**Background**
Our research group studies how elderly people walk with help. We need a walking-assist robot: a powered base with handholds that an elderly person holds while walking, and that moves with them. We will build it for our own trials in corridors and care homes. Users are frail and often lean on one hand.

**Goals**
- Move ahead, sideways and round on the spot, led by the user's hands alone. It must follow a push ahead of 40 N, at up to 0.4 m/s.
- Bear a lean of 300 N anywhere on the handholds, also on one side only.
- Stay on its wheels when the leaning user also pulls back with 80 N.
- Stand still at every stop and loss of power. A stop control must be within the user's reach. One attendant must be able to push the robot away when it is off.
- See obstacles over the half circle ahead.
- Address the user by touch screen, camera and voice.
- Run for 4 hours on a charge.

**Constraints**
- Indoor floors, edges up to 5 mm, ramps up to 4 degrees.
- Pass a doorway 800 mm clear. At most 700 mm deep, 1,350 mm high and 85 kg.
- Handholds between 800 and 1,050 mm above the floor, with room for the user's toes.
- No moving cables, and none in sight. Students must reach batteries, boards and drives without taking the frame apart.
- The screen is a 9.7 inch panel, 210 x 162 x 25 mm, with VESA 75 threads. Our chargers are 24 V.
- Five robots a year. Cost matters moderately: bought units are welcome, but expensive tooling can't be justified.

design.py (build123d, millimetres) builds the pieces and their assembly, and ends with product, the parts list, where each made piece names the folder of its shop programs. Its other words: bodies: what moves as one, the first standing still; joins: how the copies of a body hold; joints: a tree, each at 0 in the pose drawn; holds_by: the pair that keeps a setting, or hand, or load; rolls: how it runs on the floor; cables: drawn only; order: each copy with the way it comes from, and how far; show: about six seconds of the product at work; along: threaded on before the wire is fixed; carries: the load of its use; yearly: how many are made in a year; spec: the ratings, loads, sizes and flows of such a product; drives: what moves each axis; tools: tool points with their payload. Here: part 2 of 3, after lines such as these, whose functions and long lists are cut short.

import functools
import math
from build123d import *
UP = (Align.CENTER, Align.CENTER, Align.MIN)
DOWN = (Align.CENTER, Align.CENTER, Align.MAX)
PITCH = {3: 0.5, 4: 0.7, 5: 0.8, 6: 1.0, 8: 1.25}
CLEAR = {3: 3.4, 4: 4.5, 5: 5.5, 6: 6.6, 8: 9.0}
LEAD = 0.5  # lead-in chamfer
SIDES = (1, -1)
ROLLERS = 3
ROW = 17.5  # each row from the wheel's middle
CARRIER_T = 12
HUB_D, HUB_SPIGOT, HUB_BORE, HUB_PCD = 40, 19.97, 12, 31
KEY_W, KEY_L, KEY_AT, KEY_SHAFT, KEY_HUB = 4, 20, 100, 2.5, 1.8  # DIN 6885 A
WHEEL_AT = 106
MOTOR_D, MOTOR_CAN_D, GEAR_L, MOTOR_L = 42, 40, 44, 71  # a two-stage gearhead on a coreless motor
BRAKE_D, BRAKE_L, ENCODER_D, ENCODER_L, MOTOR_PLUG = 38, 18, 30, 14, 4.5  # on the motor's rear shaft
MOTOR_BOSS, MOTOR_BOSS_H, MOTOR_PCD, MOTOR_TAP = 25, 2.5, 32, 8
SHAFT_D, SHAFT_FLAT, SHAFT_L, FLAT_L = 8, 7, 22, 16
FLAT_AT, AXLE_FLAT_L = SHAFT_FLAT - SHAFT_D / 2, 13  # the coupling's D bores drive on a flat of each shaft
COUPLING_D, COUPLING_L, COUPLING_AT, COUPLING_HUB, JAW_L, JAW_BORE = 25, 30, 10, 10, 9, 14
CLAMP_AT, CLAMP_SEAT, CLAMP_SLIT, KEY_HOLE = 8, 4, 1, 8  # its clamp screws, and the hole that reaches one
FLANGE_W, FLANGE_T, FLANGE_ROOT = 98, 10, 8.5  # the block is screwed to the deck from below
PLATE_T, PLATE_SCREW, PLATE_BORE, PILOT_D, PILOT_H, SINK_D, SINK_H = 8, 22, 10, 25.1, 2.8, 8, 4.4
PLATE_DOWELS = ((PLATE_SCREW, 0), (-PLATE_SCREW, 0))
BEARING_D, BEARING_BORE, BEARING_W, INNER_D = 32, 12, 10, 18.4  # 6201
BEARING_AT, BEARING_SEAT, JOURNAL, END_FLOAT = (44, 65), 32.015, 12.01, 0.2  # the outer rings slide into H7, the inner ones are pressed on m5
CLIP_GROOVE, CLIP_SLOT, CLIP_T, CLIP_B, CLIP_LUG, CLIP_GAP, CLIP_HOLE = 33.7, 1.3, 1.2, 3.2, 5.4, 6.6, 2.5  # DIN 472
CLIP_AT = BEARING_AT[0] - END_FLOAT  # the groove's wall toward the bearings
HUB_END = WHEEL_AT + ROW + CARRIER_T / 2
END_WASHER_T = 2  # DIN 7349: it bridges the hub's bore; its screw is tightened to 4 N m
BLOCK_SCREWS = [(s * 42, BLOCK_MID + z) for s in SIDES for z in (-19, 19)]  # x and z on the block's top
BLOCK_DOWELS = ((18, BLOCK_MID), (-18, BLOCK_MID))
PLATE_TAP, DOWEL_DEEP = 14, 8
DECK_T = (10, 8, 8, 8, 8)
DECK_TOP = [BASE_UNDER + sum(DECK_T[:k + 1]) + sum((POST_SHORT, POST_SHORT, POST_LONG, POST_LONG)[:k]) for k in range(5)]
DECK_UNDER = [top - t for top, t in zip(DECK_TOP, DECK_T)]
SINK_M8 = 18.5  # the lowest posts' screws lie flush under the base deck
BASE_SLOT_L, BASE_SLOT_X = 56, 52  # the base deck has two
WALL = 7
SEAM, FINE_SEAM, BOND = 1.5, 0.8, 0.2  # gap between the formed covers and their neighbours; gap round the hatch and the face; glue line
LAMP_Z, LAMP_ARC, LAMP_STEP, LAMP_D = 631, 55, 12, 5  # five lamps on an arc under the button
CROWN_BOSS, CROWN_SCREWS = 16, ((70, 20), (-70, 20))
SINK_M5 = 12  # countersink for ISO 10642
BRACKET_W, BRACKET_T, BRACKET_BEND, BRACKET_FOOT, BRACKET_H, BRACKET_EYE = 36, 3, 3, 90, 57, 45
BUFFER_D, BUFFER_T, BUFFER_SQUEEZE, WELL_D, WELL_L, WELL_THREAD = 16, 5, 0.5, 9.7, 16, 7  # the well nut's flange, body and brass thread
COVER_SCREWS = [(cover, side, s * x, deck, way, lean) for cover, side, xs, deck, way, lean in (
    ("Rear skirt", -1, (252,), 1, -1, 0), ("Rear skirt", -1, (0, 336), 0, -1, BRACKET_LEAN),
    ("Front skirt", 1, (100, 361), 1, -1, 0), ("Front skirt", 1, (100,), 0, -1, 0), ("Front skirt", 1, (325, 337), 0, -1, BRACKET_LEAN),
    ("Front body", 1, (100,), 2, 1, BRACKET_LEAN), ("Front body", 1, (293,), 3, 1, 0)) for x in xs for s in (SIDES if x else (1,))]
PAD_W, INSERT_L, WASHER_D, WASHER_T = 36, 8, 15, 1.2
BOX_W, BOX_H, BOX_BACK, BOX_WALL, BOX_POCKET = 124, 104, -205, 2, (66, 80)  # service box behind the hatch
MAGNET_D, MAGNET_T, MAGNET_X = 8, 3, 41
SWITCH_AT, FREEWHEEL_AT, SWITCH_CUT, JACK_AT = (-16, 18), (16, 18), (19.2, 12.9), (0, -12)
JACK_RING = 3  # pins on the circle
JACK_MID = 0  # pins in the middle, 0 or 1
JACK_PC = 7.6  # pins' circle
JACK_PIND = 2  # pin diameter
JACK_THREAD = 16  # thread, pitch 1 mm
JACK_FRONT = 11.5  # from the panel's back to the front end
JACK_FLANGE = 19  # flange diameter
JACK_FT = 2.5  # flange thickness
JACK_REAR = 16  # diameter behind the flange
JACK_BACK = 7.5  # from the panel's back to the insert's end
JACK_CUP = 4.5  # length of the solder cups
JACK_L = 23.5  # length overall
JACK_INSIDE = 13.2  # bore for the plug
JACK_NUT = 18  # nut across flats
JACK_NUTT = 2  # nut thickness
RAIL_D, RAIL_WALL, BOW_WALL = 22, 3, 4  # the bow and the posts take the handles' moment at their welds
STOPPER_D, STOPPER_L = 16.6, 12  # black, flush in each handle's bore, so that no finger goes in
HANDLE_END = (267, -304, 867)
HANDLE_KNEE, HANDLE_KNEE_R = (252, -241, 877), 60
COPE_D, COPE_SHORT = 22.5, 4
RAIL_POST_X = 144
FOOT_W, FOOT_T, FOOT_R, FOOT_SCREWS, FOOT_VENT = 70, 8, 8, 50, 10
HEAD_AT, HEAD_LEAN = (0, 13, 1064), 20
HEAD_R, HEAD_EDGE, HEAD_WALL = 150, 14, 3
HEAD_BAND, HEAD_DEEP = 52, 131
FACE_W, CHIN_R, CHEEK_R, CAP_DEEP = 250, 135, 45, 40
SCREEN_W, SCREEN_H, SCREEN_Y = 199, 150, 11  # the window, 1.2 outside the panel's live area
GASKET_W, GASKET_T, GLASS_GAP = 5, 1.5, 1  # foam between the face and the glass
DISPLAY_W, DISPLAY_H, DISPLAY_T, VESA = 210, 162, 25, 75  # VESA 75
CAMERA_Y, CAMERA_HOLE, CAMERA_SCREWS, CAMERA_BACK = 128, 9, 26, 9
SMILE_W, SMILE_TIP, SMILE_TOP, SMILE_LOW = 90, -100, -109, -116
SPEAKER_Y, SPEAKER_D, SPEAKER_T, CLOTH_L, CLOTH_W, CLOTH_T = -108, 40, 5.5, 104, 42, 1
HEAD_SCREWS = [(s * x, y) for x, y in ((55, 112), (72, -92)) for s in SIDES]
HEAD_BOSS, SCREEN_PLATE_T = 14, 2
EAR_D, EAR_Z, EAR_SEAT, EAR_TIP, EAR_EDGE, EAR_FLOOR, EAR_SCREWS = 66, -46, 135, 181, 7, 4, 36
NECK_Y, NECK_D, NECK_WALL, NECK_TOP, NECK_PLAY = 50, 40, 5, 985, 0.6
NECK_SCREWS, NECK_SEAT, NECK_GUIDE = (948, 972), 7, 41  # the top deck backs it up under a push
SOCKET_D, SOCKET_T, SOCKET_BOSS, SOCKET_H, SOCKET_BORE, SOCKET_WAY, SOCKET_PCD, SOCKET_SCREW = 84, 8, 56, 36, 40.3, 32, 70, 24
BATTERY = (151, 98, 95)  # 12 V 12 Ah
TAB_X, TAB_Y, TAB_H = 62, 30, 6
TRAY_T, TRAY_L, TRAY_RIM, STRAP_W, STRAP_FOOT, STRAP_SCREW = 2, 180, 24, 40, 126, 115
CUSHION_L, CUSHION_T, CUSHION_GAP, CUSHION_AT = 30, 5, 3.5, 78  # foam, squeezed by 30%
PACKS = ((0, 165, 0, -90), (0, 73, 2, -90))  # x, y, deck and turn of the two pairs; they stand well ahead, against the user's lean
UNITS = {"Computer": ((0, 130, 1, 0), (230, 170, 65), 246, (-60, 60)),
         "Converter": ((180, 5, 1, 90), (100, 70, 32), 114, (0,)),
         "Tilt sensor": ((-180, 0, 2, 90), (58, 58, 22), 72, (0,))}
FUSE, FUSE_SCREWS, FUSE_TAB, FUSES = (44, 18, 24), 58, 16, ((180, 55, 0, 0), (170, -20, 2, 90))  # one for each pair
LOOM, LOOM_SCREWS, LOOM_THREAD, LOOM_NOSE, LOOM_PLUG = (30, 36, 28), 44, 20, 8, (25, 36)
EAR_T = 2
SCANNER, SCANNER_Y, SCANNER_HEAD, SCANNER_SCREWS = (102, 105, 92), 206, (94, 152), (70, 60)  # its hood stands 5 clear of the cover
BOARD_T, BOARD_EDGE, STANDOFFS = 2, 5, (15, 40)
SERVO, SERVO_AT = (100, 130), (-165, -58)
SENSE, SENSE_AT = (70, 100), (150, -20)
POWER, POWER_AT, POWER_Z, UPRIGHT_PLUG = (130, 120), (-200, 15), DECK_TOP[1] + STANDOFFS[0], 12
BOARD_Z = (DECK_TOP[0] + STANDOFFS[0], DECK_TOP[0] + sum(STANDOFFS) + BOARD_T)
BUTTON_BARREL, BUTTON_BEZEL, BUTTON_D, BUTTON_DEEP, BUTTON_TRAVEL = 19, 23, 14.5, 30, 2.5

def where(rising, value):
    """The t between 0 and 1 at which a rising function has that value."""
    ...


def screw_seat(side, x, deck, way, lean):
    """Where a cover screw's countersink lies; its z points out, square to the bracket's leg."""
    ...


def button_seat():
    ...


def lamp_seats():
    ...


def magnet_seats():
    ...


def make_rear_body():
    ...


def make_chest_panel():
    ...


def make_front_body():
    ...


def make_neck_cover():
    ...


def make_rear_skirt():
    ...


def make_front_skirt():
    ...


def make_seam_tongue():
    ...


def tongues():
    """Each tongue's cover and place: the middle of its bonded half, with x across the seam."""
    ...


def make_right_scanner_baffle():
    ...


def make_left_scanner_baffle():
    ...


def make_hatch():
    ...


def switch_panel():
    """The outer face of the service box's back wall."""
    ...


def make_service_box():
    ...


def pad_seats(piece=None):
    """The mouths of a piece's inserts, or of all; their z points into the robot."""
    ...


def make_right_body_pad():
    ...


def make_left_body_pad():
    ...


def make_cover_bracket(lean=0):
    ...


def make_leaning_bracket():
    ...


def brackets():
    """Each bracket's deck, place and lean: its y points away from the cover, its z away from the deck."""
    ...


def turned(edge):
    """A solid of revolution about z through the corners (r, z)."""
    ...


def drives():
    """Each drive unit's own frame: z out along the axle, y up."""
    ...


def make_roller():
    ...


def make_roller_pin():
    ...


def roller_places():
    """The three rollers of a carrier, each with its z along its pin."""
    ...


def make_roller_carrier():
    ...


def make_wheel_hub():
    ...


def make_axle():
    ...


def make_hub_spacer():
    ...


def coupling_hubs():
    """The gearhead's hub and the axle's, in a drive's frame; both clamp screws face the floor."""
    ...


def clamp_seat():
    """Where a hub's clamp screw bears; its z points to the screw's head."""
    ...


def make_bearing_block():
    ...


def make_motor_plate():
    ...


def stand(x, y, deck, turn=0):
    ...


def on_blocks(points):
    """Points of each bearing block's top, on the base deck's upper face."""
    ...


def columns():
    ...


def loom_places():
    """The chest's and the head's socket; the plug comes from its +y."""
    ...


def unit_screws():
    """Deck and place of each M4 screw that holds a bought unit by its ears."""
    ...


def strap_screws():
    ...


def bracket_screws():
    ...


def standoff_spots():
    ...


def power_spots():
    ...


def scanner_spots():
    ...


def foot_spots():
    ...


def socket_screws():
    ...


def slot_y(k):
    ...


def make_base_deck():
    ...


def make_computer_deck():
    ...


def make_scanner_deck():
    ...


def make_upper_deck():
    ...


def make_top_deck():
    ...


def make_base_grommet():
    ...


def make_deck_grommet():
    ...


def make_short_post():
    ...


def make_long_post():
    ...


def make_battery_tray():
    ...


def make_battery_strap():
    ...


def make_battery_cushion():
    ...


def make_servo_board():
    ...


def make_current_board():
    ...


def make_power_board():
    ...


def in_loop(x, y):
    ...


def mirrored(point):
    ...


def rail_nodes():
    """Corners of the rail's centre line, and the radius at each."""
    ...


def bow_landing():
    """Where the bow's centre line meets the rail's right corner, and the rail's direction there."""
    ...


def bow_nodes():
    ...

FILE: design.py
def bent_line(nodes, radii):
    """Straights and arcs through the corners."""
    edges, start = [], nodes[0]
    for before, corner, after, radius in zip(nodes, nodes[1:], nodes[2:], radii):
        come, leave = (corner - before).normalized(), (after - corner).normalized()
        reach = radius * math.tan(math.radians(come.get_angle(leave)) / 2)
        edges += [Edge.make_line(start, corner - come * reach), Edge.make_tangent_arc(corner - come * reach, come, start := corner + leave * reach)]
    return edges + [Edge.make_line(start, nodes[-1])]


def rail_post_top():
    """The point of the bow's centre line over the right post, and its direction."""
    arc = bent_line(*bow_nodes())[1]
    t = where(lambda s: -(arc @ s).X, -RAIL_POST_X)
    return arc @ t, arc % t


def bent_tube(nodes, radii, wall):
    path = Wire(bent_line(nodes, radii))
    with BuildPart(mode=Mode.PRIVATE) as tube:
        with BuildSketch(Plane(nodes[0], z_dir=nodes[1] - nodes[0])):
            Circle(RAIL_D / 2)
            Circle(RAIL_D / 2 - wall, mode=Mode.SUBTRACT)
        sweep(path=path)
    return tube.part


def make_rail_tube():
    with BuildPart() as rail:
        add(bent_tube(*rail_nodes(), RAIL_WALL))
    return rail.part


def handle_ends():
    """The mouths of the two handles; their z points out."""
    end, knee = Vector(HANDLE_END), Vector(HANDLE_KNEE)
    return [Plane(end, z_dir=end - knee), Plane(mirrored(end), z_dir=mirrored(end - knee))]


def make_rail_stopper():
    with BuildPart() as stopper:
        Cylinder(STOPPER_D / 2, STOPPER_L, align=UP)
        chamfer(stopper.edges().sort_by(Axis.Z)[-1], 2 * LEAD)
    return stopper.part


def make_rail_bow():
    landing, way = bow_landing()
    with BuildPart() as bow:
        add(bent_tube(*bow_nodes(), BOW_WALL))
        with Locations(Plane(landing, z_dir=way), Plane(mirrored(landing), z_dir=mirrored(way))):
            Cylinder(COPE_D / 2, 2 * RAIL_D, mode=Mode.SUBTRACT)  # coped to the rail
    return bow.part


def rail_post_cope():
    """The cope's centre and axis, in the post's own coordinates."""
    top, way = rail_post_top()
    return Vector(0, 0, top.Z - DECK_TOP[4] - FOOT_T), Vector(math.hypot(way.X, way.Y), 0, way.Z)


def make_rail_post():
    centre, way = rail_post_cope()
    with BuildPart() as tube:
        Cylinder(RAIL_D / 2, centre.Z - COPE_SHORT, align=UP)
        Hole(RAIL_D / 2 - BOW_WALL)
        with Locations(Plane(centre, z_dir=way)):
            Cylinder(COPE_D / 2, 2 * RAIL_D, mode=Mode.SUBTRACT)
    return tube.part


def make_rail_foot():
    with BuildPart() as foot:
        with BuildSketch():
            RectangleRounded(FOOT_W, FOOT_W, FOOT_R)
            Circle(FOOT_VENT / 2, mode=Mode.SUBTRACT)
            with GridLocations(FOOT_SCREWS, FOOT_SCREWS, 2, 2):
                Circle(3, mode=Mode.SUBTRACT)  # M6
        extrude(amount=FOOT_T)
    return foot.part


# ================================================================ neck and head
HEAD = Plane(Pos(HEAD_AT) * Rot(90 - HEAD_LEAN, 0, 0))
NECK_FOOT = DECK_TOP[3] + SOCKET_T
PLATE_Z = -HEAD_WALL - GLASS_GAP - DISPLAY_T  # the display's back, and the ends of the face's bosses


def make_neck_socket():
    flange, boss, bore = SOCKET_D / 2, SOCKET_BOSS / 2, SOCKET_BORE / 2
    with BuildPart() as socket:
        add(turned([(SOCKET_WAY / 2, 0), (flange, 0), (flange, SOCKET_T - LEAD), (flange - LEAD, SOCKET_T), (boss, SOCKET_T), (boss, SOCKET_H - LEAD),
                    (boss - LEAD, SOCKET_H), (bore + 1, SOCKET_H), (bore, SOCKET_H - 1), (bore, SOCKET_T), (SOCKET_WAY / 2, SOCKET_T)]))
        with PolarLocations(SOCKET_PCD / 2, 4, 45):
            Hole(CLEAR[5] / 2)
        with Locations(Plane.XZ * Pos(0, SOCKET_SCREW)):
            Cylinder(3, SOCKET_D, align=DOWN, mode=Mode.SUBTRACT)  # M6 set screw
    return socket.part


def make_neck():
    with BuildPart() as neck:
        Cylinder(NECK_D / 2, NECK_TOP - NECK_FOOT, align=UP)
        Hole(NECK_D / 2 - NECK_WALL)
        with Locations(*[Plane.XZ * Pos(0, z - NECK_FOOT) for z in NECK_SCREWS]):
            Cylinder(2.5, NECK_D, align=DOWN, mode=Mode.SUBTRACT)  # M5
    return neck.part


@functools.cache
def head_form(depth):
    """The head as one solid, lying that deep under its outside."""
    radius, edge = HEAD_R - depth, HEAD_EDGE - depth
    with BuildPart(mode=Mode.PRIVATE) as form:
        with BuildSketch(Plane.XZ):
            with BuildLine():
                Line((0, -depth), (radius - edge, -depth))
                RadiusArc((radius - edge, -depth), (radius, -HEAD_EDGE), edge)
                Line((radius, -HEAD_EDGE), (radius, -HEAD_BAND))
                turn, shoulder = math.radians(58), 50 - depth  # a shoulder arc runs into the crown of the back
                knee = (radius - shoulder * (1 - math.cos(turn)), -HEAD_BAND - shoulder * math.sin(turn))
                RadiusArc((radius, -HEAD_BAND), knee, shoulder)
                crown = knee[0] / math.cos(turn)
                back = (0, knee[1] - crown * (1 - math.sin(turn)))
                RadiusArc(knee, back, crown)
                Line(back, (0, -depth))
            make_face()
        revolve(axis=Axis.Z)
    return form.part


def face_outline(grow=0.0):
    with BuildSketch(mode=Mode.PRIVATE) as sketch:
        Circle(CHIN_R + grow)
        Rectangle(2 * HEAD_R, HEAD_R + 10, align=(Align.CENTER, Align.MIN))
        Rectangle(FACE_W + 2 * grow, 3 * HEAD_R, mode=Mode.INTERSECT)
        fillet([v for v in sketch.vertices() if v.Y < -1], CHEEK_R + grow)
    return sketch.sketch


def make_face_plate():
    with BuildPart() as face:
        add(head_form(0))
        add(head_form(HEAD_WALL), mode=Mode.SUBTRACT)
        with BuildSketch(Plane.XY.offset(1)):
            add(face_outline())
        extrude(amount=-CAP_DEEP - 1, mode=Mode.INTERSECT)
        with BuildSketch(Plane.XY.offset(-HEAD_WALL)):
            with Locations(*HEAD_SCREWS):
                Circle(HEAD_BOSS / 2)
        extrude(amount=-GLASS_GAP - DISPLAY_T)
        with Locations(*[(x, y, PLATE_Z) for x, y in HEAD_SCREWS]):
            Cylinder(2.5, INSERT_L + 2, align=UP, mode=Mode.SUBTRACT)  # M4 inserts
        with Locations(*[(s * CAMERA_SCREWS / 2, CAMERA_Y, -CAMERA_BACK) for s in SIDES]):
            Cylinder(3, CAMERA_BACK - HEAD_WALL, align=UP)
            Cylinder(0.85, CAMERA_BACK - 2, align=UP, mode=Mode.SUBTRACT)
        with BuildSketch():
            with Locations((0, SCREEN_Y)):
                Rectangle(SCREEN_W, SCREEN_H)
            with Locations((0, CAMERA_Y)):
                Circle(CAMERA_HOLE / 2)
            with BuildLine():  # the smile lets the loudspeaker's sound out
                tips = [(s * SMILE_W / 2, SMILE_TIP) for s in SIDES]
                ThreePointArc(tips[0], (0, SMILE_TOP), tips[1])
                ThreePointArc(Vector(tips[0]) - (0, 1), (0, SMILE_LOW), Vector(tips[1]) - (0, 1))
                for tip in tips:
                    Line(tip, Vector(tip) - (0, 1))
            make_face()
        extrude(amount=-HEAD_WALL, mode=Mode.SUBTRACT)
        window = [e for e in face.edges().filter_by_position(Axis.Z, -0.01, 0.01).filter_by(GeomType.LINE) if abs(e.center().X) < FACE_W / 2 - 1 and e.length > SCREEN_H - 1]
        chamfer(window, 1.5)
    return face.part


def ear_seats():
    return [Plane((s * EAR_SEAT, 0, EAR_Z), x_dir=(0, 1, 0), z_dir=(s, 0, 0)) for s in SIDES]


def neck_screw_seats():
    """Where the heads of the two screws through the back of the head bear; z points to the front of the robot."""
    return [Plane((0, NECK_Y + NECK_D / 2 + NECK_SEAT, z), x_dir=(1, 0, 0), z_dir=(0, 1, 0)) for z in NECK_SCREWS]


def make_head_shell():
    neck = HEAD.location.inverse() * Pos(0, NECK_Y, NECK_TOP)
    screws = [HEAD.location.inverse() * seat.location for seat in neck_screw_seats()]
    floor = PLATE_Z - SCREEN_PLATE_T
    with BuildPart(mode=Mode.PRIVATE) as room:  # the hollow, less the bosses that stand in it
        add(head_form(HEAD_WALL))
        with Locations(*[(x, y, floor) for x, y in HEAD_SCREWS]):
            Cylinder(HEAD_BOSS / 2, HEAD_DEEP, align=DOWN, mode=Mode.SUBTRACT)
        with Locations(*[seat.offset(-EAR_FLOOR) for seat in ear_seats()]):
            Cylinder(EAR_D / 2 + HEAD_WALL, 30, align=UP, mode=Mode.SUBTRACT)
        with Locations(neck * Pos(0, 0, HEAD_WALL)):
            Cylinder(NECK_D / 2 + 4, 120, align=DOWN, mode=Mode.SUBTRACT)
        with Locations(*[seat * Pos(0, 0, -NECK_SEAT - 4) for seat in screws]):
            Cylinder(8, 80, align=UP, mode=Mode.SUBTRACT)
    with BuildPart() as shell:
        add(head_form(0))
        add(room.part, mode=Mode.SUBTRACT)
        with BuildSketch(Plane.XY.offset(1)):
            add(face_outline(FINE_SEAM / 2))
        extrude(amount=-HEAD_WALL - 2, mode=Mode.SUBTRACT)
        with BuildSketch(Plane.XY.offset(1)):
            with Locations((0, SCREEN_H / 4)):
                Rectangle(FACE_W + FINE_SEAM, HEAD_R, align=(Align.CENTER, Align.MIN))  # the face's cap wraps over the crown here
            with Locations(*HEAD_SCREWS):
                Circle(HEAD_BOSS / 2 + 1, mode=Mode.SUBTRACT)
        extrude(amount=-CAP_DEEP - 1 - FINE_SEAM / 2, mode=Mode.SUBTRACT)
        with Locations(*[(x, y, floor - HEAD_WALL) for x, y in HEAD_SCREWS]):
            Cylinder(4.25, HEAD_DEEP, align=DOWN, mode=Mode.SUBTRACT)
            Cylinder(CLEAR[4] / 2, HEAD_WALL, align=UP, mode=Mode.SUBTRACT)
        with Locations(*ear_seats()):
            Cylinder(EAR_D / 2 + 0.3, 30, align=UP, mode=Mode.SUBTRACT)
            with GridLocations(EAR_SCREWS, 0, 2, 1):
                Cylinder(2, EAR_FLOOR, align=DOWN, mode=Mode.SUBTRACT)
        with Locations(neck):
            Cylinder((NECK_D + NECK_PLAY) / 2, 120, align=DOWN, mode=Mode.SUBTRACT)
            Cylinder(SOCKET_WAY / 2, 2 * HEAD_WALL + 2, mode=Mode.SUBTRACT)
        with Locations(*screws):
            Cylinder(5, 80, align=UP, mode=Mode.SUBTRACT)
            Cylinder(CLEAR[5] / 2, NECK_SEAT + 4, align=DOWN, mode=Mode.SUBTRACT)
    return shell.part


def make_ear():
    length = EAR_TIP - EAR_SEAT
    with BuildPart() as ear:
        Cylinder(EAR_D / 2, length, align=UP)
        fillet(ear.edges().group_by(Axis.Z)[-1], EAR_EDGE)
        Cylinder(EAR_D / 2 - HEAD_WALL, length - HEAD_WALL - 1, align=UP, mode=Mode.SUBTRACT)
        with GridLocations(EAR_SCREWS, 0, 2, 1):
            Cylinder(4.5, length - HEAD_WALL, align=UP)
            Cylinder(1.35, 14, align=UP, mode=Mode.SUBTRACT)
    return ear.part


def make_screen_plate():
    with BuildPart() as plate:
        with BuildSketch():
            with Locations((0, SCREEN_Y)):
                RectangleRounded(VESA + 24, VESA + 24, 8)
            for x, y in HEAD_SCREWS:
                root = Vector(math.copysign(VESA / 2, x), SCREEN_Y + math.copysign(VESA / 2, y))
                SlotCenterPoint((root + (x, y)) / 2, (x, y), 18)
            with Locations((0, SCREEN_Y)):
                Circle(24, mode=Mode.SUBTRACT)  # the display's plugs
                with GridLocations(VESA, VESA, 2, 2):
                    Circle(CLEAR[4] / 2, mode=Mode.SUBTRACT)
            with Locations(*HEAD_SCREWS):
                Circle(CLEAR[4] / 2, mode=Mode.SUBTRACT)
        extrude(amount=SCREEN_PLATE_T)
    return plate.part


def make_screen_gasket():
    with BuildPart() as gasket:
        with BuildSketch():
            RectangleRounded(SCREEN_W + 1 + 2 * GASKET_W, SCREEN_H + 1 + 2 * GASKET_W, 8)
            RectangleRounded(SCREEN_W + 1, SCREEN_H + 1, 1, mode=Mode.SUBTRACT)
        extrude(amount=GASKET_T)
    return gasket.part


def make_speaker_cloth():
    with BuildPart() as cloth:
        with BuildSketch():
            SlotOverall(CLOTH_L, CLOTH_W)
        extrude(amount=CLOTH_T)
    return cloth.part


# ================================================================ bought parts
def socket_head(head_edge, d, length, key, key_top, key_deep):
    with BuildPart() as screw:
        add(turned([(0, -length), (0.4 * d, -length), (d / 2, 0.1 * d - length), *head_edge]))
        with BuildSketch(Plane.XY.offset(key_top)):
            RegularPolygon(key / 2, 6, major_radius=False)
        extrude(amount=-key_deep, mode=Mode.SUBTRACT)
    return screw.part


def make_cap_screw(d, length):  # ISO 4762
    head, key = {3: (5.5, 2.5), 4: (7, 3), 5: (8.5, 4), 6: (10, 5), 8: (13, 6)}[d]
    return socket_head([(d / 2, 0), (head / 2, 0), (head / 2, 0.9 * d), (head / 2 - 0.1 * d, d), (0, d)], d, length, key, d, 0.55 * d)


def make_sunk_screw(d, length):  # ISO 10642
    return socket_head([(d / 2, -0.62 * d), (1.12 * d, 0), (0, 0)], d, length, {5: 3, 8: 5}[d], 0, 0.4 * d)


def make_pad_screw():  # M5 x 12 with a captive washer
    return socket_head([(2.5, 0), (WASHER_D / 2, 0), (WASHER_D / 2, WASHER_T), (4.25, WASHER_T), (4.25, WASHER_T + 5), (0, WASHER_T + 5)], 5, 12 - WASHER_T, 4, WASHER_T + 5, 2.75)


def make_set_screw(d, length):  # ISO 4026
    return socket_head([(d / 2, 0), (0, 0)], d, length, d / 2, 0, 0.6 * d)


def make_tapping_screw(d, length):
    with BuildPart() as screw:
        add(turned([(0, -length), (0.2 * d, -length), (d / 2, d - length), (d / 2, 0), (0.95 * d, 0), (0.95 * d, 0.4 * d), (0.6 * d, 0.72 * d), (0, 0.72 * d)]))
        with Locations((0, 0, 0.72 * d), Location((0, 0, 0.72 * d), (0, 0, 90))):
            Box(d, 0.22 * d, 0.8 * d, mode=Mode.SUBTRACT)
    return screw.part


def make_dowel(d, length):  # ISO 2338
    with BuildPart() as pin:
        Cylinder(d / 2, length, align=UP)
        chamfer(pin.edges().filter_by(GeomType.CIRCLE), 0.1 * d)
    return pin.part


def make_ring(outside, bore, height, align=UP):
    """Washers, bearing rings, inserts."""
    with BuildPart() as ring:
        Cylinder(outside / 2, height, align=align)
        Hole(bore / 2)
    return ring.part


def make_well_nut():
    return turned([(2.5, -WELL_L), (WELL_D / 2 - 1, -WELL_L), (WELL_D / 2, 1 - WELL_L), (WELL_D / 2, 0), (BUFFER_D / 2, 0), (BUFFER_D / 2, BUFFER_T),
                   (2.65, BUFFER_T), (2.65, WELL_THREAD - WELL_L), (2.5, WELL_THREAD - WELL_L)])


def make_nut(flats, bore, height):
    with BuildPart() as nut:
        with BuildSketch():
            RegularPolygon(flats / 2, 6, major_radius=False)
            Circle(bore / 2, mode=Mode.SUBTRACT)
        extrude(amount=height)
    return nut.part


def make_magnet():
    with BuildPart() as magnet:
        Cylinder(MAGNET_D / 2, MAGNET_T, align=UP)
    return magnet.part


def make_circlip():
    outer = CLIP_GROOVE / 2
    with BuildPart() as clip:
        with BuildSketch():
            Circle(outer)
            with Locations((0, -0.2 * CLIP_B)):
                Circle(outer - 0.8 * CLIP_B, mode=Mode.SUBTRACT)
            eye, lug_at = CLIP_LUG / 2 - 0.2, (CLIP_GAP + CLIP_LUG) / 2
            with Locations(*[(s * lug_at, -math.sqrt((outer - eye - 0.4) ** 2 - lug_at ** 2)) for s in SIDES]):
                Circle(eye)
                Circle(CLIP_HOLE / 2, mode=Mode.SUBTRACT)
            Rectangle(CLIP_GAP, 2 * outer, align=(Align.CENTER, Align.MAX), mode=Mode.SUBTRACT)
        extrude(amount=CLIP_T)
    return clip.part


def make_key():
    with BuildPart() as key:
        with BuildSketch():
            SlotOverall(KEY_L, KEY_W)
        extrude(amount=KEY_W)
    return key.part


def make_gearhead():
    with BuildPart() as box:
        Cylinder(MOTOR_D / 2, GEAR_L, align=DOWN)
        chamfer(box.edges().filter_by(GeomType.CIRCLE), 0.4)
        Cylinder(MOTOR_BOSS / 2, MOTOR_BOSS_H, align=UP)
        with PolarLocations(MOTOR_PCD / 2, 4, 45):
            Cylinder(2, MOTOR_TAP, align=DOWN, mode=Mode.SUBTRACT)
        Cylinder(SHAFT_D / 2 + 0.1, 2 * MOTOR_TAP, mode=Mode.SUBTRACT)
    return box.part


BRAKE_AT, ENCODER_AT = -GEAR_L - MOTOR_L, -GEAR_L - MOTOR_L - BRAKE_L


def make_motor():
    with BuildPart() as motor:
        with Locations((0, 0, -GEAR_L)):
            Cylinder(MOTOR_CAN_D / 2, MOTOR_L, align=DOWN)
        fillet(motor.edges().group_by(Axis.Z)[0], 1.2)
    return motor.part


def make_motor_brake():
    with BuildPart() as brake:
        Cylinder(BRAKE_D / 2, BRAKE_L, align=DOWN)
        chamfer(brake.edges().group_by(Axis.Z)[0], LEAD)
    return brake.part


def make_encoder():
    with BuildPart() as encoder:
        Cylinder(ENCODER_D / 2, ENCODER_L, align=DOWN)
        with Locations((0, 0, -ENCODER_L / 2)):
            Box(16, ENCODER_D / 2 + MOTOR_PLUG, 6, align=(Align.CENTER, Align.MIN, Align.CENTER))  # keyed eight-way plug: armature, brake, encoder
    return encoder.part


def jaws(count, degrees, first):
    """Sectors of the coupling between its spider's ring and its rim."""
    half = math.tan(math.radians(degrees / 2)) * COUPLING_D
    with BuildSketch(mode=Mode.PRIVATE) as sketch:
        with PolarLocations(0, count, first):
            Polygon((0, 0), (COUPLING_D, -half), (COUPLING_D, half), align=None)
        Circle(COUPLING_D / 2, mode=Mode.INTERSECT)
        Circle(JAW_BORE / 2, mode=Mode.SUBTRACT)
    return sketch.sketch


def make_coupling_hub():
    with BuildPart() as hub:
        with BuildSketch():
            Circle(COUPLING_D / 2)
            Circle(SHAFT_D / 2, mode=Mode.SUBTRACT)
            with Locations((0, -FLAT_AT)):
                Rectangle(SHAFT_D, SHAFT_D - SHAFT_FLAT, align=(Align.CENTER, Align.MAX))
        extrude(amount=COUPLING_HUB)
        with BuildSketch(Plane.XY.offset(COUPLING_HUB)):
            add(jaws(2, 60, 45))
        extrude(amount=JAW_L)
        Box(COUPLING_D, CLAMP_SLIT, COUPLING_HUB, align=(Align.MIN, Align.CENTER, Align.MIN), mode=Mode.SUBTRACT)
        with Locations(clamp_seat()):
            Cylinder(3.7, COUPLING_D, align=UP, mode=Mode.SUBTRACT)
            Cylinder(CLEAR[4] / 2, CLAMP_SEAT, align=DOWN, mode=Mode.SUBTRACT)
            Cylinder(2, COUPLING_D, align=DOWN, mode=Mode.SUBTRACT)
    return hub.part


def make_coupling_spider():
    with BuildPart() as spider:
        with BuildSketch():
            add(jaws(4, 30, 0))
            Circle(JAW_BORE / 2)
            Circle(SHAFT_D / 2 + 0.5, mode=Mode.SUBTRACT)
        extrude(amount=(COUPLING_L - 2 * COUPLING_HUB) / 2, both=True)
    return spider.part


def make_gearhead_shaft():
    with BuildPart() as shaft:
        with Locations((0, 0, SHAFT_L)):
            Cylinder(SHAFT_D / 2, SHAFT_L + MOTOR_TAP, align=DOWN)
        chamfer(shaft.edges().group_by(Axis.Z)[-1], 0.4)
        with Locations((0, -SHAFT_FLAT, SHAFT_L)):
            Box(SHAFT_D, SHAFT_D, FLAT_L, align=DOWN, mode=Mode.SUBTRACT)
    return shaft.part


def make_battery():
    with BuildPart() as battery:
        Box(*BATTERY, align=UP)
        fillet(battery.edges().filter_by(Axis.Z), 4)
        fillet(battery.edges().group_by(Axis.Z)[0], 2)
        with Locations(*[(TAB_X, s * TAB_Y, BATTERY[2]) for s in SIDES]):
            Box(6.3, 0.8, TAB_H, align=UP)
    return battery.part


def eared(size, pitch, ys):
    """A case on a foot plate with ears for M4 screws."""
    with BuildPart(mode=Mode.PRIVATE) as unit:
        Box(*size, align=UP)
        fillet(unit.edges().filter_by(Axis.Z), 2)
        Box(pitch + 12, max(ys) - min(ys) + 14, EAR_T, align=UP)
        with Locations(*[(s * pitch / 2, y) for s in SIDES for y in ys]):
            Hole(CLEAR[4] / 2)
    return unit.part

COMPUTER_PORTS = {"power board": (-70, 16), "servo 2": (-36, 16), "servo 1": (-12, 16), "current 1": (12, 16), "current 2": (36, 16), "power": (90, 16), "scanner": (-38, 38),
                  "tilt": (-23, 38), "display": (-8, 38), "camera": (7, 38), "sound": (22, 38), "lamps": (37, 38)}  # x and height on its rear face
PORT_OUT = 6


def make_computer():
    _, (length, width, height), pitch, ys = UNITS["Computer"]
    with BuildPart() as computer:
        add(eared((length, width, height), pitch, ys))
        with Locations((0, 0, height)):
            with GridLocations(10, 0, 21, 1):
                Box(6, width, 12, align=DOWN, mode=Mode.SUBTRACT)  # cooling fins
        with Locations(*[(x, -width / 2, z) for x, z in COMPUTER_PORTS.values()]):
            Box(13, 2 * PORT_OUT, 9)
    return computer.part


def make_converter():
    _, (length, width, height), pitch, ys = UNITS["Converter"]
    with BuildPart() as converter:
        add(eared((length, width, height), pitch, ys))
        with Locations((12, 0, height)):
            with GridLocations(0, 8, 1, 8):
                Box(length - 24, 4, 8, align=DOWN, mode=Mode.SUBTRACT)
        with Locations((12 - length / 2, 0, height)):
            Box(12, 50, TAB_H, align=UP)  # screw terminals
    return converter.part


def make_fuse_holder():
    with BuildPart() as holder:
        add(eared(FUSE, FUSE_SCREWS, (0,)))
        with Locations(*[(s * FUSE_TAB, 0, FUSE[2]) for s in SIDES]):
            Box(0.8, 6.3, TAB_H, align=UP)
    return holder.part


def loom_mouth():
    """The face of a loom socket; its z points to the plug."""
    return Pos(0, LOOM[1] / 2, LOOM[2] / 2) * Rot(-90, 0, 0)


def make_loom_socket():
    with BuildPart() as socket:
        add(eared(LOOM, LOOM_SCREWS, (0,)))
        with Locations(loom_mouth()):
            Cylinder(LOOM_THREAD / 2, LOOM_NOSE, align=UP)
    return socket.part


def make_loom_plug():
    nut, length = LOOM_PLUG[0] / 2, LOOM_PLUG[1]
    return turned([(LOOM_THREAD / 2, 1), (nut, 1), (nut, 14), (nut - 3, 14), (nut - 3, length - 6), (nut - 5, length), (0, length), (0, LOOM_NOSE), (LOOM_THREAD / 2, LOOM_NOSE)])


def make_tilt_sensor():
    _, size, pitch, ys = UNITS["Tilt sensor"]
    with BuildPart() as sensor:
        add(eared(size, pitch, ys))
        with Locations(Plane.XZ * Pos(0, size[2] / 2, size[1] / 2)):
            Cylinder(5, PORT_OUT, align=UP)
    return sensor.part


def make_scanner_case():
    with BuildPart() as case:
        Box(*SCANNER, align=UP)
        fillet(case.edges().filter_by(Axis.Z).group_by(Axis.Y)[-1], 40)
        with GridLocations(*SCANNER_SCREWS, 2, 2):
            Cylinder(2.5, 10, align=UP, mode=Mode.SUBTRACT)
        with Locations(*[Plane.YZ * Pos(-35, z, -SCANNER[0] / 2) for z in (25, 50)]):
            Cylinder(7, PORT_OUT, align=DOWN)  # supply and data sockets
    return case.part


def make_scanner_hood():
    radius, height = SCANNER_HEAD[0] / 2, SCANNER_HEAD[1] - SCANNER[2]
    return turned([(0, 0), (radius, 0), (radius, 8), (radius - 10, 10), (radius - 2, height - 14), (radius, height - 14), (radius, height - 4), (radius - 4, height), (0, height)])


def make_standoff(length):
    with BuildPart() as standoff:
        with BuildSketch():
            RegularPolygon(2.75, 6, major_radius=False)
        extrude(amount=length)
        Cylinder(1.5, 6, align=DOWN)
        with Locations((0, 0, length)):
            Cylinder(1.5, 8, align=DOWN, mode=Mode.SUBTRACT)
    return standoff.part


def make_display():
    with BuildPart() as display:
        with BuildSketch():
            RectangleRounded(DISPLAY_W, DISPLAY_H, 8)
        extrude(amount=-DISPLAY_T)
        with Locations((0, 0, -DISPLAY_T)):
            with GridLocations(VESA, VESA, 2, 2):
                Cylinder(2, 8, align=UP, mode=Mode.SUBTRACT)
            Box(34, 12, PORT_OUT, align=DOWN)  # supply, video and touch sockets
    return display.part


def make_camera():
    with BuildPart() as camera:
        Box(CAMERA_SCREWS + 8, 12, BOARD_T, align=DOWN)
        with GridLocations(CAMERA_SCREWS, 0, 2, 1):
            Hole(1.2)
        Cylinder(6, CAMERA_BACK - HEAD_WALL - 0.5, align=UP)
        Cylinder(CAMERA_HOLE / 2 - 0.3, CAMERA_BACK - 0.5, align=UP)
    return camera.part


def make_speaker():
    return turned([(0, -1.5), (SPEAKER_D / 2 - 3, -0.5), (SPEAKER_D / 2 - 3, 0), (SPEAKER_D / 2, 0), (SPEAKER_D / 2, -2), (11, -3.5), (11, -SPEAKER_T), (0, -SPEAKER_T)])


def make_stop_button_body():
    with BuildPart() as body:
        Cylinder(BUTTON_BEZEL / 2, 2, align=UP)
        chamfer(body.edges().sort_by(Axis.Z)[-1], 0.8)
        Cylinder(BUTTON_BARREL / 2, 16, align=DOWN)
        Cylinder(BUTTON_BARREL / 2 - 1, BUTTON_DEEP, align=DOWN)
        with Locations(*[(x, 0, -BUTTON_DEEP) for x in (-4.75, 0, 4.75)]):
            Box(0.5, 2.8, 7, align=DOWN)
        with Locations((0, 0, -0.6 - BUTTON_TRAVEL)):
            Cylinder(BUTTON_D / 2 + 0.1, 9, align=UP, mode=Mode.SUBTRACT)
    return body.part


def make_stop_button():
    with BuildPart() as button:
        with Locations((0, 0, -0.5)):
            Cylinder(BUTTON_D / 2, 4, align=UP)
        fillet(button.edges().sort_by(Axis.Z)[-1], 1)
    return button.part


def make_lamp():
    with BuildPart() as lamp:
        Cylinder(LAMP_D / 2, 8.6, align=UP)
        fillet(lamp.edges().sort_by(Axis.Z)[-1], LAMP_D / 2 - 0.1)
        Cylinder(2.9, 1, align=UP)
        Box(3, 0.5, 4, align=DOWN)
    return lamp.part


def make_rocker_switch():
    with BuildPart() as switch:
        Box(21, 15, 2, align=UP)
        Box(19, 12.7, 11, align=DOWN)
        with Locations((-3.5, 0, 0), (3.5, 0, 0)):
            Box(0.8, 4.8, 17, align=DOWN)
        with BuildSketch(Plane.XZ):
            Polygon((-8.3, 2), (8.3, 2), (8.3, 5), (0, 3), (-8.3, 2.2), align=None)
        extrude(amount=5, both=True)
    return switch.part


def make_jack_shell():
    with BuildPart() as shell:
        with BuildSketch(Plane.XY.offset(-JACK_BACK)):
            Circle(JACK_REAR / 2)
        extrude(amount=JACK_BACK)
        with BuildSketch(Plane.XY.offset(-JACK_FT)):
            Circle(JACK_FLANGE / 2)
        extrude(amount=JACK_FT)
        with BuildSketch():
            Circle(JACK_THREAD / 2)
        extrude(amount=JACK_FRONT)
        chamfer(shell.faces().sort_by(Axis.Z)[-1].edges(), 0.4)
        Cylinder(JACK_INSIDE / 2, 3 * JACK_L, mode=Mode.SUBTRACT)
        with Locations((0, JACK_INSIDE / 2, 0)):  # the slot for the plug's key
            Box(2.2, 1.2, JACK_FRONT + 1, align=(Align.CENTER, Align.CENTER, Align.MIN), mode=Mode.SUBTRACT)
    return shell.part


def make_jack_insert():
    with BuildPart() as insert:
        with Locations((0, 0, -JACK_BACK)):
            Cylinder(JACK_INSIDE / 2 + 0.01, JACK_BACK + 1, align=(Align.CENTER, Align.CENTER, Align.MIN))
        with PolarLocations(JACK_PC / 2, JACK_RING, start_angle=90 + 180 / JACK_RING):
            Cylinder(JACK_PIND / 2 + 0.03, 3 * JACK_L, mode=Mode.SUBTRACT)
        if JACK_MID:
            Cylinder(JACK_PIND / 2 + 0.03, 3 * JACK_L, mode=Mode.SUBTRACT)
    return insert.part


def make_jack_pins():
    with BuildPart() as pins:
        with BuildSketch(Plane.XY.offset(-JACK_BACK - JACK_CUP)) as ends:
            with PolarLocations(JACK_PC / 2, JACK_RING, start_angle=90 + 180 / JACK_RING):
                Circle(JACK_PIND / 2)
            if JACK_MID:
                Circle(JACK_PIND / 2)
        extrude(amount=JACK_L - 2)
        chamfer(pins.faces().group_by(Axis.Z)[-1].edges(), 0.2 * JACK_PIND)
        with BuildSketch(Plane.XY.offset(-JACK_BACK - JACK_CUP)):  # hollow ends for the solder
            with PolarLocations(JACK_PC / 2, JACK_RING, start_angle=90 + 180 / JACK_RING):
                Circle(0.32 * JACK_PIND)
            if JACK_MID:
                Circle(0.32 * JACK_PIND)
        extrude(amount=JACK_CUP - 0.5, mode=Mode.SUBTRACT)
    return pins.part


def make_jack_nut():
    with BuildPart() as nut:
        with BuildSketch(Plane.XY.offset(2)):
            RegularPolygon(JACK_NUT / 2, 6, major_radius=False)
            Circle(JACK_THREAD / 2 + 0.04, mode=Mode.SUBTRACT)
        extrude(amount=JACK_NUTT)
    return nut.part


# ================================================================ assembly
DRIVES = [d.location for d in drives()]
CARRIERS = [Pos(0, 0, WHEEL_AT + s * ROW) * Rot(0, 0, s * 90) for s in (-1, 1)]  # in a drive's frame; the inner row stands on a roller
CARRIER_SCREWS = [row * Rot(0, 0, 180 / ROLLERS + 360 / ROLLERS * k) * Pos(HUB_PCD / 2, 0, s * CARRIER_T / 2) * Rot(90 - 90 * s, 0, 0)
                  for row, s in zip(CARRIERS, (-1, 1)) for k in range(ROLLERS)]
ROLLER_PLACES = [drive * row * place for drive in DRIVES for row in CARRIERS for place in roller_places()]
FLIP = Rot(180, 0, 0)
SEATS = [screw_seat(*fixing[1:]).location for fixing in COVER_SCREWS]
PAD_SEATS = [seat.location for seat in pad_seats()]
POST_TOP, POST_WAY = rail_post_top()
POST_TURN = math.degrees(math.atan2(POST_WAY.Y, POST_WAY.X))
ON_HEAD = HEAD.location
BATTERIES = [stand(*at) * Pos(0, s * BATTERY[1] / 2, TRAY_T) for at in PACKS for s in (-1, 1)]
STUDS = [(x, y, k) for k in (1, 2, 3) for x, y in columns()]
SWITCH_PANEL = switch_panel().location
JACK_PLACE = SWITCH_PANEL * Pos(*JACK_AT, -BOX_WALL)
LOOM_PLUGS = [place * loom_mouth() for place in loom_places()]


def each_drive(*places):
    return [drive * place for drive in DRIVES for place in places]


if __name__ == "__main__":
    cap = functools.cache(make_cap_screw)
    block, motor_plate, axle, hub, carrier = make_bearing_block(), make_motor_plate(), make_axle(), make_wheel_hub(), make_roller_carrier()
    roller, roller_pin, key, circlip = make_roller(), make_roller_pin(), make_key(), make_circlip()
    gearhead, motor, brake, encoder, shaft = make_gearhead(), make_motor(), make_motor_brake(), make_encoder(), make_gearhead_shaft()
    coupling_hub, spider, loom_socket, loom_plug = make_coupling_hub(), make_coupling_spider(), make_loom_socket(), make_loom_plug()
    outer_ring, inner_ring = make_ring(BEARING_D, INNER_D + 0.4, BEARING_W), make_ring(INNER_D, BEARING_BORE, BEARING_W)
    end_washer, plate_dowel, deck_dowel = make_ring(WASHER_D, 5.3, END_WASHER_T), make_dowel(4, 16), make_dowel(5, 16)
    post_screw, stud, short_post, long_post = make_sunk_screw(8, 25), make_set_screw(8, 40), make_short_post(), make_long_post()
    battery, tray, strap, cushion, fuse_holder = make_battery(), make_battery_tray(), make_battery_strap(), make_battery_cushion(), make_fuse_holder()
    servo_board, current_board, standoffs = make_servo_board(), make_current_board(), [make_standoff(h) for h in STANDOFFS]
    bracket, leaning_bracket = make_cover_bracket(), make_leaning_bracket()
    well_nut, cover_screw, pad_screw, tongue = make_well_nut(), make_sunk_screw(5, 25), make_pad_screw(), make_seam_tongue()
    pad_insert, face_insert, magnet, lamp = make_ring(6, 5, INSERT_L, DOWN), make_ring(5, 4, INSERT_L, DOWN), make_magnet(), make_lamp()
    rail_post, rail_foot, ear, rocker = make_rail_post(), make_rail_foot(), make_ear(), make_rocker_switch()
    hub_spacer, base_grommet, deck_grommet, stopper = make_hub_spacer(), make_base_grommet(), make_deck_grommet(), make_rail_stopper()
    ear_screw, camera_screw = make_tapping_screw(3.5, 13), make_tapping_screw(2.2, 6.5)
    corners = [(sx * PLATE_SCREW, sy * PLATE_SCREW) for sx in SIDES for sy in SIDES]
    vesa = [(sx * VESA / 2, SCREEN_Y + sy * VESA / 2) for sx in SIDES for sy in SIDES]
    assembly = Compound(children=[
        Pos(0, 0, DECK_UNDER[0]) * make_base_deck(),  # Base deck-1
        Pos(0, 0, DECK_UNDER[1]) * make_computer_deck(),  # Computer deck-1
        Pos(0, 0, DECK_UNDER[2]) * make_scanner_deck(),  # Scanner deck-1
        Pos(0, 0, DECK_UNDER[3]) * make_upper_deck(),  # Upper deck-1
        Pos(0, 0, DECK_UNDER[4]) * make_top_deck(),  # Top deck-1
        *[stand(s * BASE_SLOT_X, slot_y(0), 0) * base_grommet for s in SIDES],  # Base grommet
        *[stand(0, slot_y(k), k) * deck_grommet for k in (1, 2, 3)],  # Deck grommet
        *[stand(x, y, k) * short_post for k in (0, 1) for x, y in columns()],  # Short post
        *[stand(x, y, k) * long_post for k in (2, 3) for x, y in columns()],  # Long post
        *[Pos(x, y, DECK_TOP[k] - DECK_T[k] / 2 + 20) * stud for x, y, k in STUDS],  # Post stud
        *[Pos(x, y, DECK_UNDER[0] + SINK_M8 / 2 - 1.12 * 8) * FLIP * post_screw for x, y in columns()],  # Post screw
        *[stand(x, y, 4) * cap(8, 25) for x, y in columns()],  # Frame screw

        *[place * block for place in DRIVES],  # Bearing block
        *[place * Pos(0, 0, -DECK_T[0] - FLANGE_T) * FLIP * cap(6, 20) for place in on_blocks(BLOCK_SCREWS)],  # Block screw
        *[place * Pos(0, 0, -DECK_T[0] - DOWEL_DEEP) * deck_dowel for place in on_blocks(BLOCK_DOWELS)],  # Block dowel
        *[place * outer_ring for place in each_drive(*[Pos(0, 0, z) for z in BEARING_AT])],  # Bearing outer ring
        *[place * inner_ring for place in each_drive(*[Pos(0, 0, z) for z in BEARING_AT])],  # Bearing inner ring
        *[place * circlip for place in each_drive(Pos(0, 0, CLIP_AT - CLIP_T))],  # Circlip
        *[place * hub_spacer for place in each_drive(Pos(0, 0, BEARING_AT[1] + BEARING_W))],  # Hub spacer
        *[place * axle for place in DRIVES],  # Axle
        *[place * coupling_hub for place in each_drive(*coupling_hubs())],  # Coupling hub
        *[place * spider for place in each_drive(Pos(0, 0, COUPLING_AT + COUPLING_L / 2))],  # Coupling spider
        *[place * clamp_seat() * cap(4, 10) for place in each_drive(*coupling_hubs())],  # Coupling screw
        *[place * motor_plate for place in DRIVES],  # Motor plate
        *[place * plate_dowel for place in each_drive(*[Pos(x, y) for x, y in PLATE_DOWELS])],  # Plate dowel
        *[place * cap(5, 20) for place in each_drive(*[Pos(x, y) * FLIP for x, y in corners])],  # Plate screw
        *[place * gearhead for place in DRIVES],  # Gearhead
        *[place * motor for place in DRIVES],  # Motor
        *[place * brake for place in each_drive(Pos(0, 0, BRAKE_AT))],  # Motor brake
        *[place * encoder for place in each_drive(Pos(0, 0, ENCODER_AT))],  # Encoder
        *[place * shaft for place in DRIVES],  # Gearhead shaft
        *[place * cap(4, 10) for place in each_drive(*[Rot(0, 0, 45 + 90 * k) * Pos(MOTOR_PCD / 2, 0, PLATE_T - SINK_H) for k in range(4)])],  # Motor screw
        *[place * key for place in each_drive(Pos(BEARING_BORE / 2 - KEY_SHAFT, 0, KEY_AT) * Rot(0, 90, 0))],  # Key
        *[place * hub for place in DRIVES],  # Wheel hub
        *[place * carrier for place in each_drive(*CARRIERS)],  # Roller carrier
        *[place * cap(4, 20) for place in each_drive(*CARRIER_SCREWS)],  # Carrier screw
        *[place * roller for place in ROLLER_PLACES],  # Roller
        *[place * roller_pin for place in ROLLER_PLACES],  # Roller pin
        *[place * end_washer for place in each_drive(Pos(0, 0, HUB_END))],  # Hub washer
        *[place * cap(5, 12) for place in each_drive(Pos(0, 0, HUB_END + END_WASHER_T))],  # Hub screw

        *[stand(*at) * tray for at in PACKS],  # Battery tray
        *[place * battery for place in BATTERIES],  # Battery
        *[stand(*at) * Pos(0, s * CUSHION_AT, TRAY_T + BATTERY[2] + CUSHION_GAP - CUSHION_T) * cushion for at in PACKS for s in SIDES],  # Battery cushion
        *[stand(*at) * Pos(0, 0, TRAY_T) * strap for at in PACKS],  # Battery strap
        *[place * cap(5, 12) for _, place in strap_screws()],  # Strap screw
        stand(*UNITS["Computer"][0]) * make_computer(),  # Computer-1
        stand(*UNITS["Converter"][0]) * make_converter(),  # Converter-1
        stand(*UNITS["Tilt sensor"][0]) * make_tilt_sensor(),  # Tilt sensor-1
        *[stand(*at) * fuse_holder for at in FUSES],  # Fuse holder
        *[place * loom_socket for place in loom_places()],  # Loom socket
        *[place * loom_plug for place in LOOM_PLUGS],  # Loom plug
        *[place * cap(4, 10) for _, place in unit_screws()],  # Unit screw
        stand(0, SCANNER_Y, 2) * make_scanner_case(),  # Scanner case-1
        stand(0, SCANNER_Y, 2) * Pos(0, 0, SCANNER[2]) * make_scanner_hood(),  # Scanner hood-1
        *[Pos(x, y, DECK_UNDER[2]) * FLIP * cap(5, 16) for x, y in scanner_spots()],  # Scanner screw
        *[Pos(x, y, DECK_TOP[0]) * standoffs[0] for x, y in standoff_spots()],  # Short standoff
        *[Pos(x, y, BOARD_Z[0] + BOARD_T) * standoffs[1] for x, y in standoff_spots()],  # Long standoff
        *[Pos(*SERVO_AT, z) * servo_board for z in BOARD_Z],  # Servo board
        *[Pos(*SENSE_AT, z) * current_board for z in BOARD_Z],  # Current board
        *[Pos(x, y, BOARD_Z[1] + BOARD_T) * cap(3, 8) for x, y in standoff_spots()],  # Board screw
        *[stand(x, y, 1) * standoffs[0] for x, y in power_spots()],  # Short standoff
        Pos(*POWER_AT, POWER_Z) * make_power_board(),  # Power board-1
        *[Pos(x, y, POWER_Z + BOARD_T) * cap(3, 8) for x, y in power_spots()],  # Board screw

        make_rail_tube(),  # Rail tube-1
        *[end.location * FLIP * stopper for end in handle_ends()],  # Rail stopper
        make_rail_bow(),  # Rail bow-1
        *[stand(s * RAIL_POST_X, POST_TOP.Y, 4, 90 + s * (POST_TURN - 90)) * Pos(0, 0, FOOT_T) * rail_post for s in SIDES],  # Rail post
        *[stand(s * RAIL_POST_X, POST_TOP.Y, 4) * rail_foot for s in SIDES],  # Rail foot
        *[Pos(x, y, DECK_UNDER[4]) * FLIP * cap(6, 16) for x, y in foot_spots()],  # Rail screw

        *[place.location * bracket for _, place, lean in brackets() if not lean],  # Cover bracket
        *[place.location * leaning_bracket for _, place, lean in brackets() if lean],  # Leaning bracket
        *[place * cap(5, 10) for _, place in bracket_screws()],  # Bracket screw
        *[seat * Pos(0, 0, BUFFER_SQUEEZE - WALL - BUFFER_T) * well_nut for seat in SEATS],  # Well nut
        *[seat * Pos(0, 0, 5.6 - SINK_M5 / 2) * cover_screw for seat in SEATS],  # Cover screw
        make_rear_body(),  # Rear body-1
        make_front_body(),  # Front body-1
        make_chest_panel(),  # Chest panel-1
        make_rear_skirt(),  # Rear skirt-1
        make_front_skirt(),  # Front skirt-1
        *[seat.location * tongue for _, seat in tongues()],  # Seam tongue
        make_right_scanner_baffle(),  # Right scanner baffle-1
        make_left_scanner_baffle(),  # Left scanner baffle-1
        make_right_body_pad(),  # Right body pad-1
        make_left_body_pad(),  # Left body pad-1
        *[seat * pad_insert for seat in PAD_SEATS],  # Pad insert
        *[seat * Pos(0, 0, BRACKET_T) * pad_screw for seat in PAD_SEATS],  # Pad screw
        make_neck_cover(),  # Neck cover-1
        *[Pos(x, y, DECK_TOP[4]) * FLIP * pad_insert for x, y in CROWN_SCREWS],  # Neck cover insert
        *[Pos(x, y, DECK_UNDER[4]) * FLIP * cap(5, 16) for x, y in CROWN_SCREWS],  # Neck cover screw
        make_hatch(),  # Hatch-1
        make_service_box(),  # Service box-1
        *[seat.location * Pos(0, 0, z) * magnet for z in (0, -MAGNET_T) for seat in magnet_seats()],  # Magnet
        SWITCH_PANEL * Pos(*SWITCH_AT) * rocker,  # Main switch-1
        SWITCH_PANEL * Pos(*FREEWHEEL_AT) * rocker,  # Freewheel switch-1
        JACK_PLACE * make_jack_shell(),  # Charging socket-1
        JACK_PLACE * make_jack_insert(),  # Socket insert-1
        JACK_PLACE * make_jack_pins(),  # Socket pins-1
        JACK_PLACE * make_jack_nut(),  # Socket nut-1
        button_seat().location * make_stop_button_body(),  # Stop button body-1
        button_seat().location * make_stop_button(),  # Stop button-1
        button_seat().location * Pos(0, 0, -WALL - 3.1) * make_nut(22, BUTTON_BARREL, 3),  # Stop button nut-1
        *[seat.location * Pos(0, 0, -WALL - 1) * lamp for seat in lamp_seats()],  # Lamp

        stand(0, NECK_Y, 3) * make_neck_socket(),  # Neck socket-1
        *[place * cap(5, 16) for place in socket_screws()],  # Socket screw
        Pos(0, NECK_Y, NECK_FOOT) * make_neck(),  # Neck-1
        Pos(0, NECK_Y + NECK_D / 2 + 8, DECK_TOP[3] + SOCKET_SCREW) * Rot(-90, 0, 0) * make_set_screw(6, 8),  # Neck set screw-1
        *[seat.location * cap(5, 12) for seat in neck_screw_seats()],  # Neck screw
        ON_HEAD * make_head_shell(),  # Head shell-1
        ON_HEAD * make_face_plate(),  # Face plate-1
        *[ON_HEAD * seat.location * ear for seat in ear_seats()],  # Ear
        *[ON_HEAD * seat.location * Pos(s * EAR_SCREWS / 2, 0, -EAR_FLOOR) * FLIP * ear_screw for seat in ear_seats() for s in SIDES],  # Ear screw
        *[ON_HEAD * Pos(x, y, PLATE_Z) * FLIP * face_insert for x, y in HEAD_SCREWS],  # Face insert
        *[ON_HEAD * Pos(x, y, PLATE_Z - SCREEN_PLATE_T - HEAD_WALL) * FLIP * cap(4, 12) for x, y in HEAD_SCREWS],  # Head screw
        ON_HEAD * Pos(0, SCREEN_Y, -HEAD_WALL - GASKET_T) * make_screen_gasket(),  # Screen gasket-1
        ON_HEAD * Pos(0, SCREEN_Y, -HEAD_WALL - GLASS_GAP) * make_display(),  # Display-1
        ON_HEAD * Pos(0, 0, PLATE_Z - SCREEN_PLATE_T) * make_screen_plate(),  # Screen plate-1
        *[ON_HEAD * Pos(x, y, PLATE_Z - SCREEN_PLATE_T) * FLIP * cap(4, 8) for x, y in vesa],  # Display screw
        ON_HEAD * Pos(0, CAMERA_Y, -CAMERA_BACK) * make_camera(),  # Camera-1
        *[ON_HEAD * Pos(s * CAMERA_SCREWS / 2, CAMERA_Y, -CAMERA_BACK - BOARD_T) * FLIP * camera_screw for s in SIDES],  # Camera screw
        ON_HEAD * Pos(0, SPEAKER_Y, -HEAD_WALL - CLOTH_T) * make_speaker_cloth(),  # Speaker cloth-1
        ON_HEAD * Pos(0, SPEAKER_Y, -HEAD_WALL - CLOTH_T) * make_speaker(),  # Speaker-1
    ])


# ================================================================ product
X, Y, Z = Vector(1, 0, 0), Vector(0, 1, 0), Vector(0, 0, 1)
ORANGE, WHITE, CREAM, ALUMINIUM = "#e2500f paint", "#e4e8e8 paint", "#d9d7c3 paint", "aluminium 6061-T6"
GEAR_MOTOR = "two-stage planetary gear motor 42 mm, 32:1, coreless, 24 V, 100 rpm, 4.6 N m, with adjustable spring-applied brake 0.065 to 0.16 N m 3 W and 500-line encoder"
COUPLING = "backlash-free jaw coupling 25 x 30, clamping hubs, D bores 8 and 8, spider 98 Shore A, 9 N m"
OMNI_WHEEL = "double omni wheel 110 mm, six polyurethane rollers, keyed bore 12, 90 kg"
PUSH_BUTTON = "panel push button 19 mm, latching, 1 NC, 5 A"
JACK = "GX aviation connector, 16 mm panel socket, 3 pins, 125 V, 7 A"
LASER_SCANNER = "laser scanner 24 V 6 W, 180 degrees, RS-232"


def copies(piece, *numbers):
    return [f"{piece}-{n}" for n in numbers]


def share(piece, k, count):
    """The copies that belong to the k-th of several like groups."""
    return copies(piece, *range(k * count + 1, (k + 1) * count + 1))


def put(names, way=None, travel=40):
    names = [names] if isinstance(names, str) else names
    return {"put": names} if way is None else {"put": names, "from": [round(c, 6) for c in way], "travel": travel}


def group(name, *steps):
    return {"group": name, "steps": list(steps)}


def axis_of(place):
    return Plane(place).z_dir


def made(folder, material, finish, **words):
    return {"folder": folder, "material": material, "finish": finish, **words}


def bought(name, material, finish, grams, **words):
    return {"bought": name, "material": material, "finish": finish, "grams": grams, **words}


def thread(d, start, end, male=False, pitch=None):
    return {"male": male, "d": d, "pitch": pitch or PITCH[d], "from": list(start), "to": list(end)}


WHEEL_UNIT = {"Wheel hub": 1, "Roller carrier": 2, "Carrier screw": 6, "Roller pin": 6}


def drive_steps(k):
    """One drive unit, built aside. The bearings are pressed on the axle by their inner rings, and slide into the block with it."""
    frame, one = drives()[k], lambda piece: f"{piece}-{k + 1}"
    out, up = frame.z_dir, frame.y_dir
    bearings = [[outer, inner] for outer, inner in zip(share("Bearing outer ring", k, 2), share("Bearing inner ring", k, 2))]
    wheel = [name for piece, count in {**WHEEL_UNIT, "Roller": 2 * ROLLERS}.items() for name in share(piece, k, count)]
    clamps = share("Coupling screw", k, 2)
    return [group(f"axle {k + 1}", put(one("Axle")), put(bearings[0], -out), put(bearings[1], out, 80)),
            group(f"motor {k + 1}", put([one(part) for part in ("Gearhead", "Motor", "Motor brake", "Encoder", "Gearhead shaft")]), put(one("Motor plate"), out),
                  put(share("Motor screw", k, 4), out), put([*share("Coupling hub", k, 2), one("Coupling spider")], out), put(clamps[0], -up)),
            group(f"drive {k + 1}", put(one("Bearing block")), put(f"@axle {k + 1}", -out, 130), put(one("Circlip"), -out, 50),
                  put(one("Hub spacer"), out, 70), put(one("Key"), frame.x_dir, 15), put(wheel, out, 80),
                  put(one("Hub washer"), out), put(one("Hub screw"), out), put(share("Plate dowel", k, 2), -out), put(f"@motor {k + 1}", -out),
                  put(share("Plate screw", k, 4), -out, 160), put(clamps[1], -up), put(share("Block dowel", k, 2), up))]


def on_deck(piece, listed, k):
    return [f"{piece}-{n + 1}" for n, (deck, _) in enumerate(listed) if deck == k]


def bracket_name(n):
    leans = [lean for _, _, lean in brackets()]
    return f"{'Leaning' if leans[n] else 'Cover'} bracket-{leans[:n + 1].count(leans[n])}"


def bracket_steps(k):
    steps = []
    for n, (deck, place, _) in enumerate(brackets()):
        if deck == k:
            name = f"@bracket {n + 1}" if n < len(SEATS) else bracket_name(n)
            steps += [put(name, place.z_dir), put(share("Bracket screw", n, 2), place.z_dir)]
    return steps


def pack_steps(k):
    return [put(f"Battery tray-{k + 1}", Z), *[put(name, Z, 120) for name in share("Battery", k, 2)], put(share("Battery cushion", k, 2), Z),
            put(f"Battery strap-{k + 1}", Z, 120), put(share("Strap screw", k, 2), Z, 120)]


def cover_screw_steps(cover):
    return [put(f"Cover screw-{n + 1}", axis_of(seat)) for n, seat in enumerate(SEATS) if COVER_SCREWS[n][0] == cover]


def tongue_steps(cover):
    return [put(f"Seam tongue-{n + 1}", -seat.z_dir, 30) for n, (name, seat) in enumerate(tongues()) if name == cover]


FACING, NEAR_EARS = HEAD.z_dir, [axis_of(ON_HEAD * seat.location) for seat in ear_seats()]
ORDER = [
    *[step for k in range(4) for step in drive_steps(k)],
    *[group(f"bracket {n + 1}", put(bracket_name(n)), put(f"Well nut-{n + 1}", axis_of(seat))) for n, seat in enumerate(SEATS)],
    group("rail", put("Rail bow-1"), put("Rail tube-1", in_loop(0, -1) - in_loop(0, 0), 60), put(copies("Rail post", 1, 2), -Z), put(copies("Rail foot", 1, 2), -Z),
          *[put(f"Rail stopper-{n + 1}", end.z_dir) for n, end in enumerate(handle_ends())]),  # the stoppers after the powder coat
    group("computer deck", put("Computer deck-1"), put("Deck grommet-1", Z), *bracket_steps(1), put(["Computer-1", "Converter-1"], Z, 80), put(on_deck("Unit screw", unit_screws(), 1), Z, 80),
          put(share("Short standoff", 2, 4), Z), put("Power board-1", Z), put(share("Board screw", 2, 4), Z)),
    group("scanner deck", put("Scanner deck-1"), put("Deck grommet-2", Z), *bracket_steps(2), *pack_steps(1), put(["Tilt sensor-1", "Fuse holder-2"], Z), put(on_deck("Unit screw", unit_screws(), 2), Z),
          put(["Scanner case-1", "Scanner hood-1"], Z, 120), put(share("Scanner screw", 0, 4), -Z)),
    group("upper deck", put("Upper deck-1"), put("Deck grommet-3", Z), *bracket_steps(3), put("Neck socket-1", Z), put(share("Socket screw", 0, 4), Z),
          *[step for n, way in enumerate((Z, -Z)) for step in (put(f"Loom socket-{n + 1}", way), put(on_deck("Unit screw", unit_screws(), 3)[2 * n:2 * n + 2], way))]),
    group("neck cover", put("Neck cover-1"), put(copies("Neck cover insert", 1, 2), -Z)),
    group("top deck", put("Top deck-1"), *bracket_steps(4), put("@rail", Z, 60), put(share("Rail screw", 0, 8), -Z),
          {"put": ["@neck cover"], "path": [[0, 0, 1], [0, 260, 0]]}, put(copies("Neck cover screw", 1, 2), -Z)),
    group("service box", put("Service box-1"), put(["Main switch-1", "Freewheel switch-1"], -Y, 60), put(["Charging socket-1", "Socket insert-1", "Socket pins-1"], Y), put("Socket nut-1", -Y, 60),
          *[put(f"Magnet-{n + 3}", seat.z_dir) for n, seat in enumerate(magnet_seats())]),
    group("hatch", put("Hatch-1"), *[put(f"Magnet-{n + 1}", -seat.z_dir) for n, seat in enumerate(magnet_seats())]),
    group("rear skirt", put("Rear skirt-1"), put("@service box", Y, 200), *tongue_steps("Rear skirt")),

    group("chest", put("Chest panel-1"), put(copies("Pad insert", 3, 4), Y, 120),
          put(["Stop button body-1", "Stop button-1"], button_seat().z_dir, 50), put("Stop button nut-1", -button_seat().z_dir),
          *[put(f"Lamp-{n + 1}", -seat.z_dir) for n, seat in enumerate(lamp_seats())]),
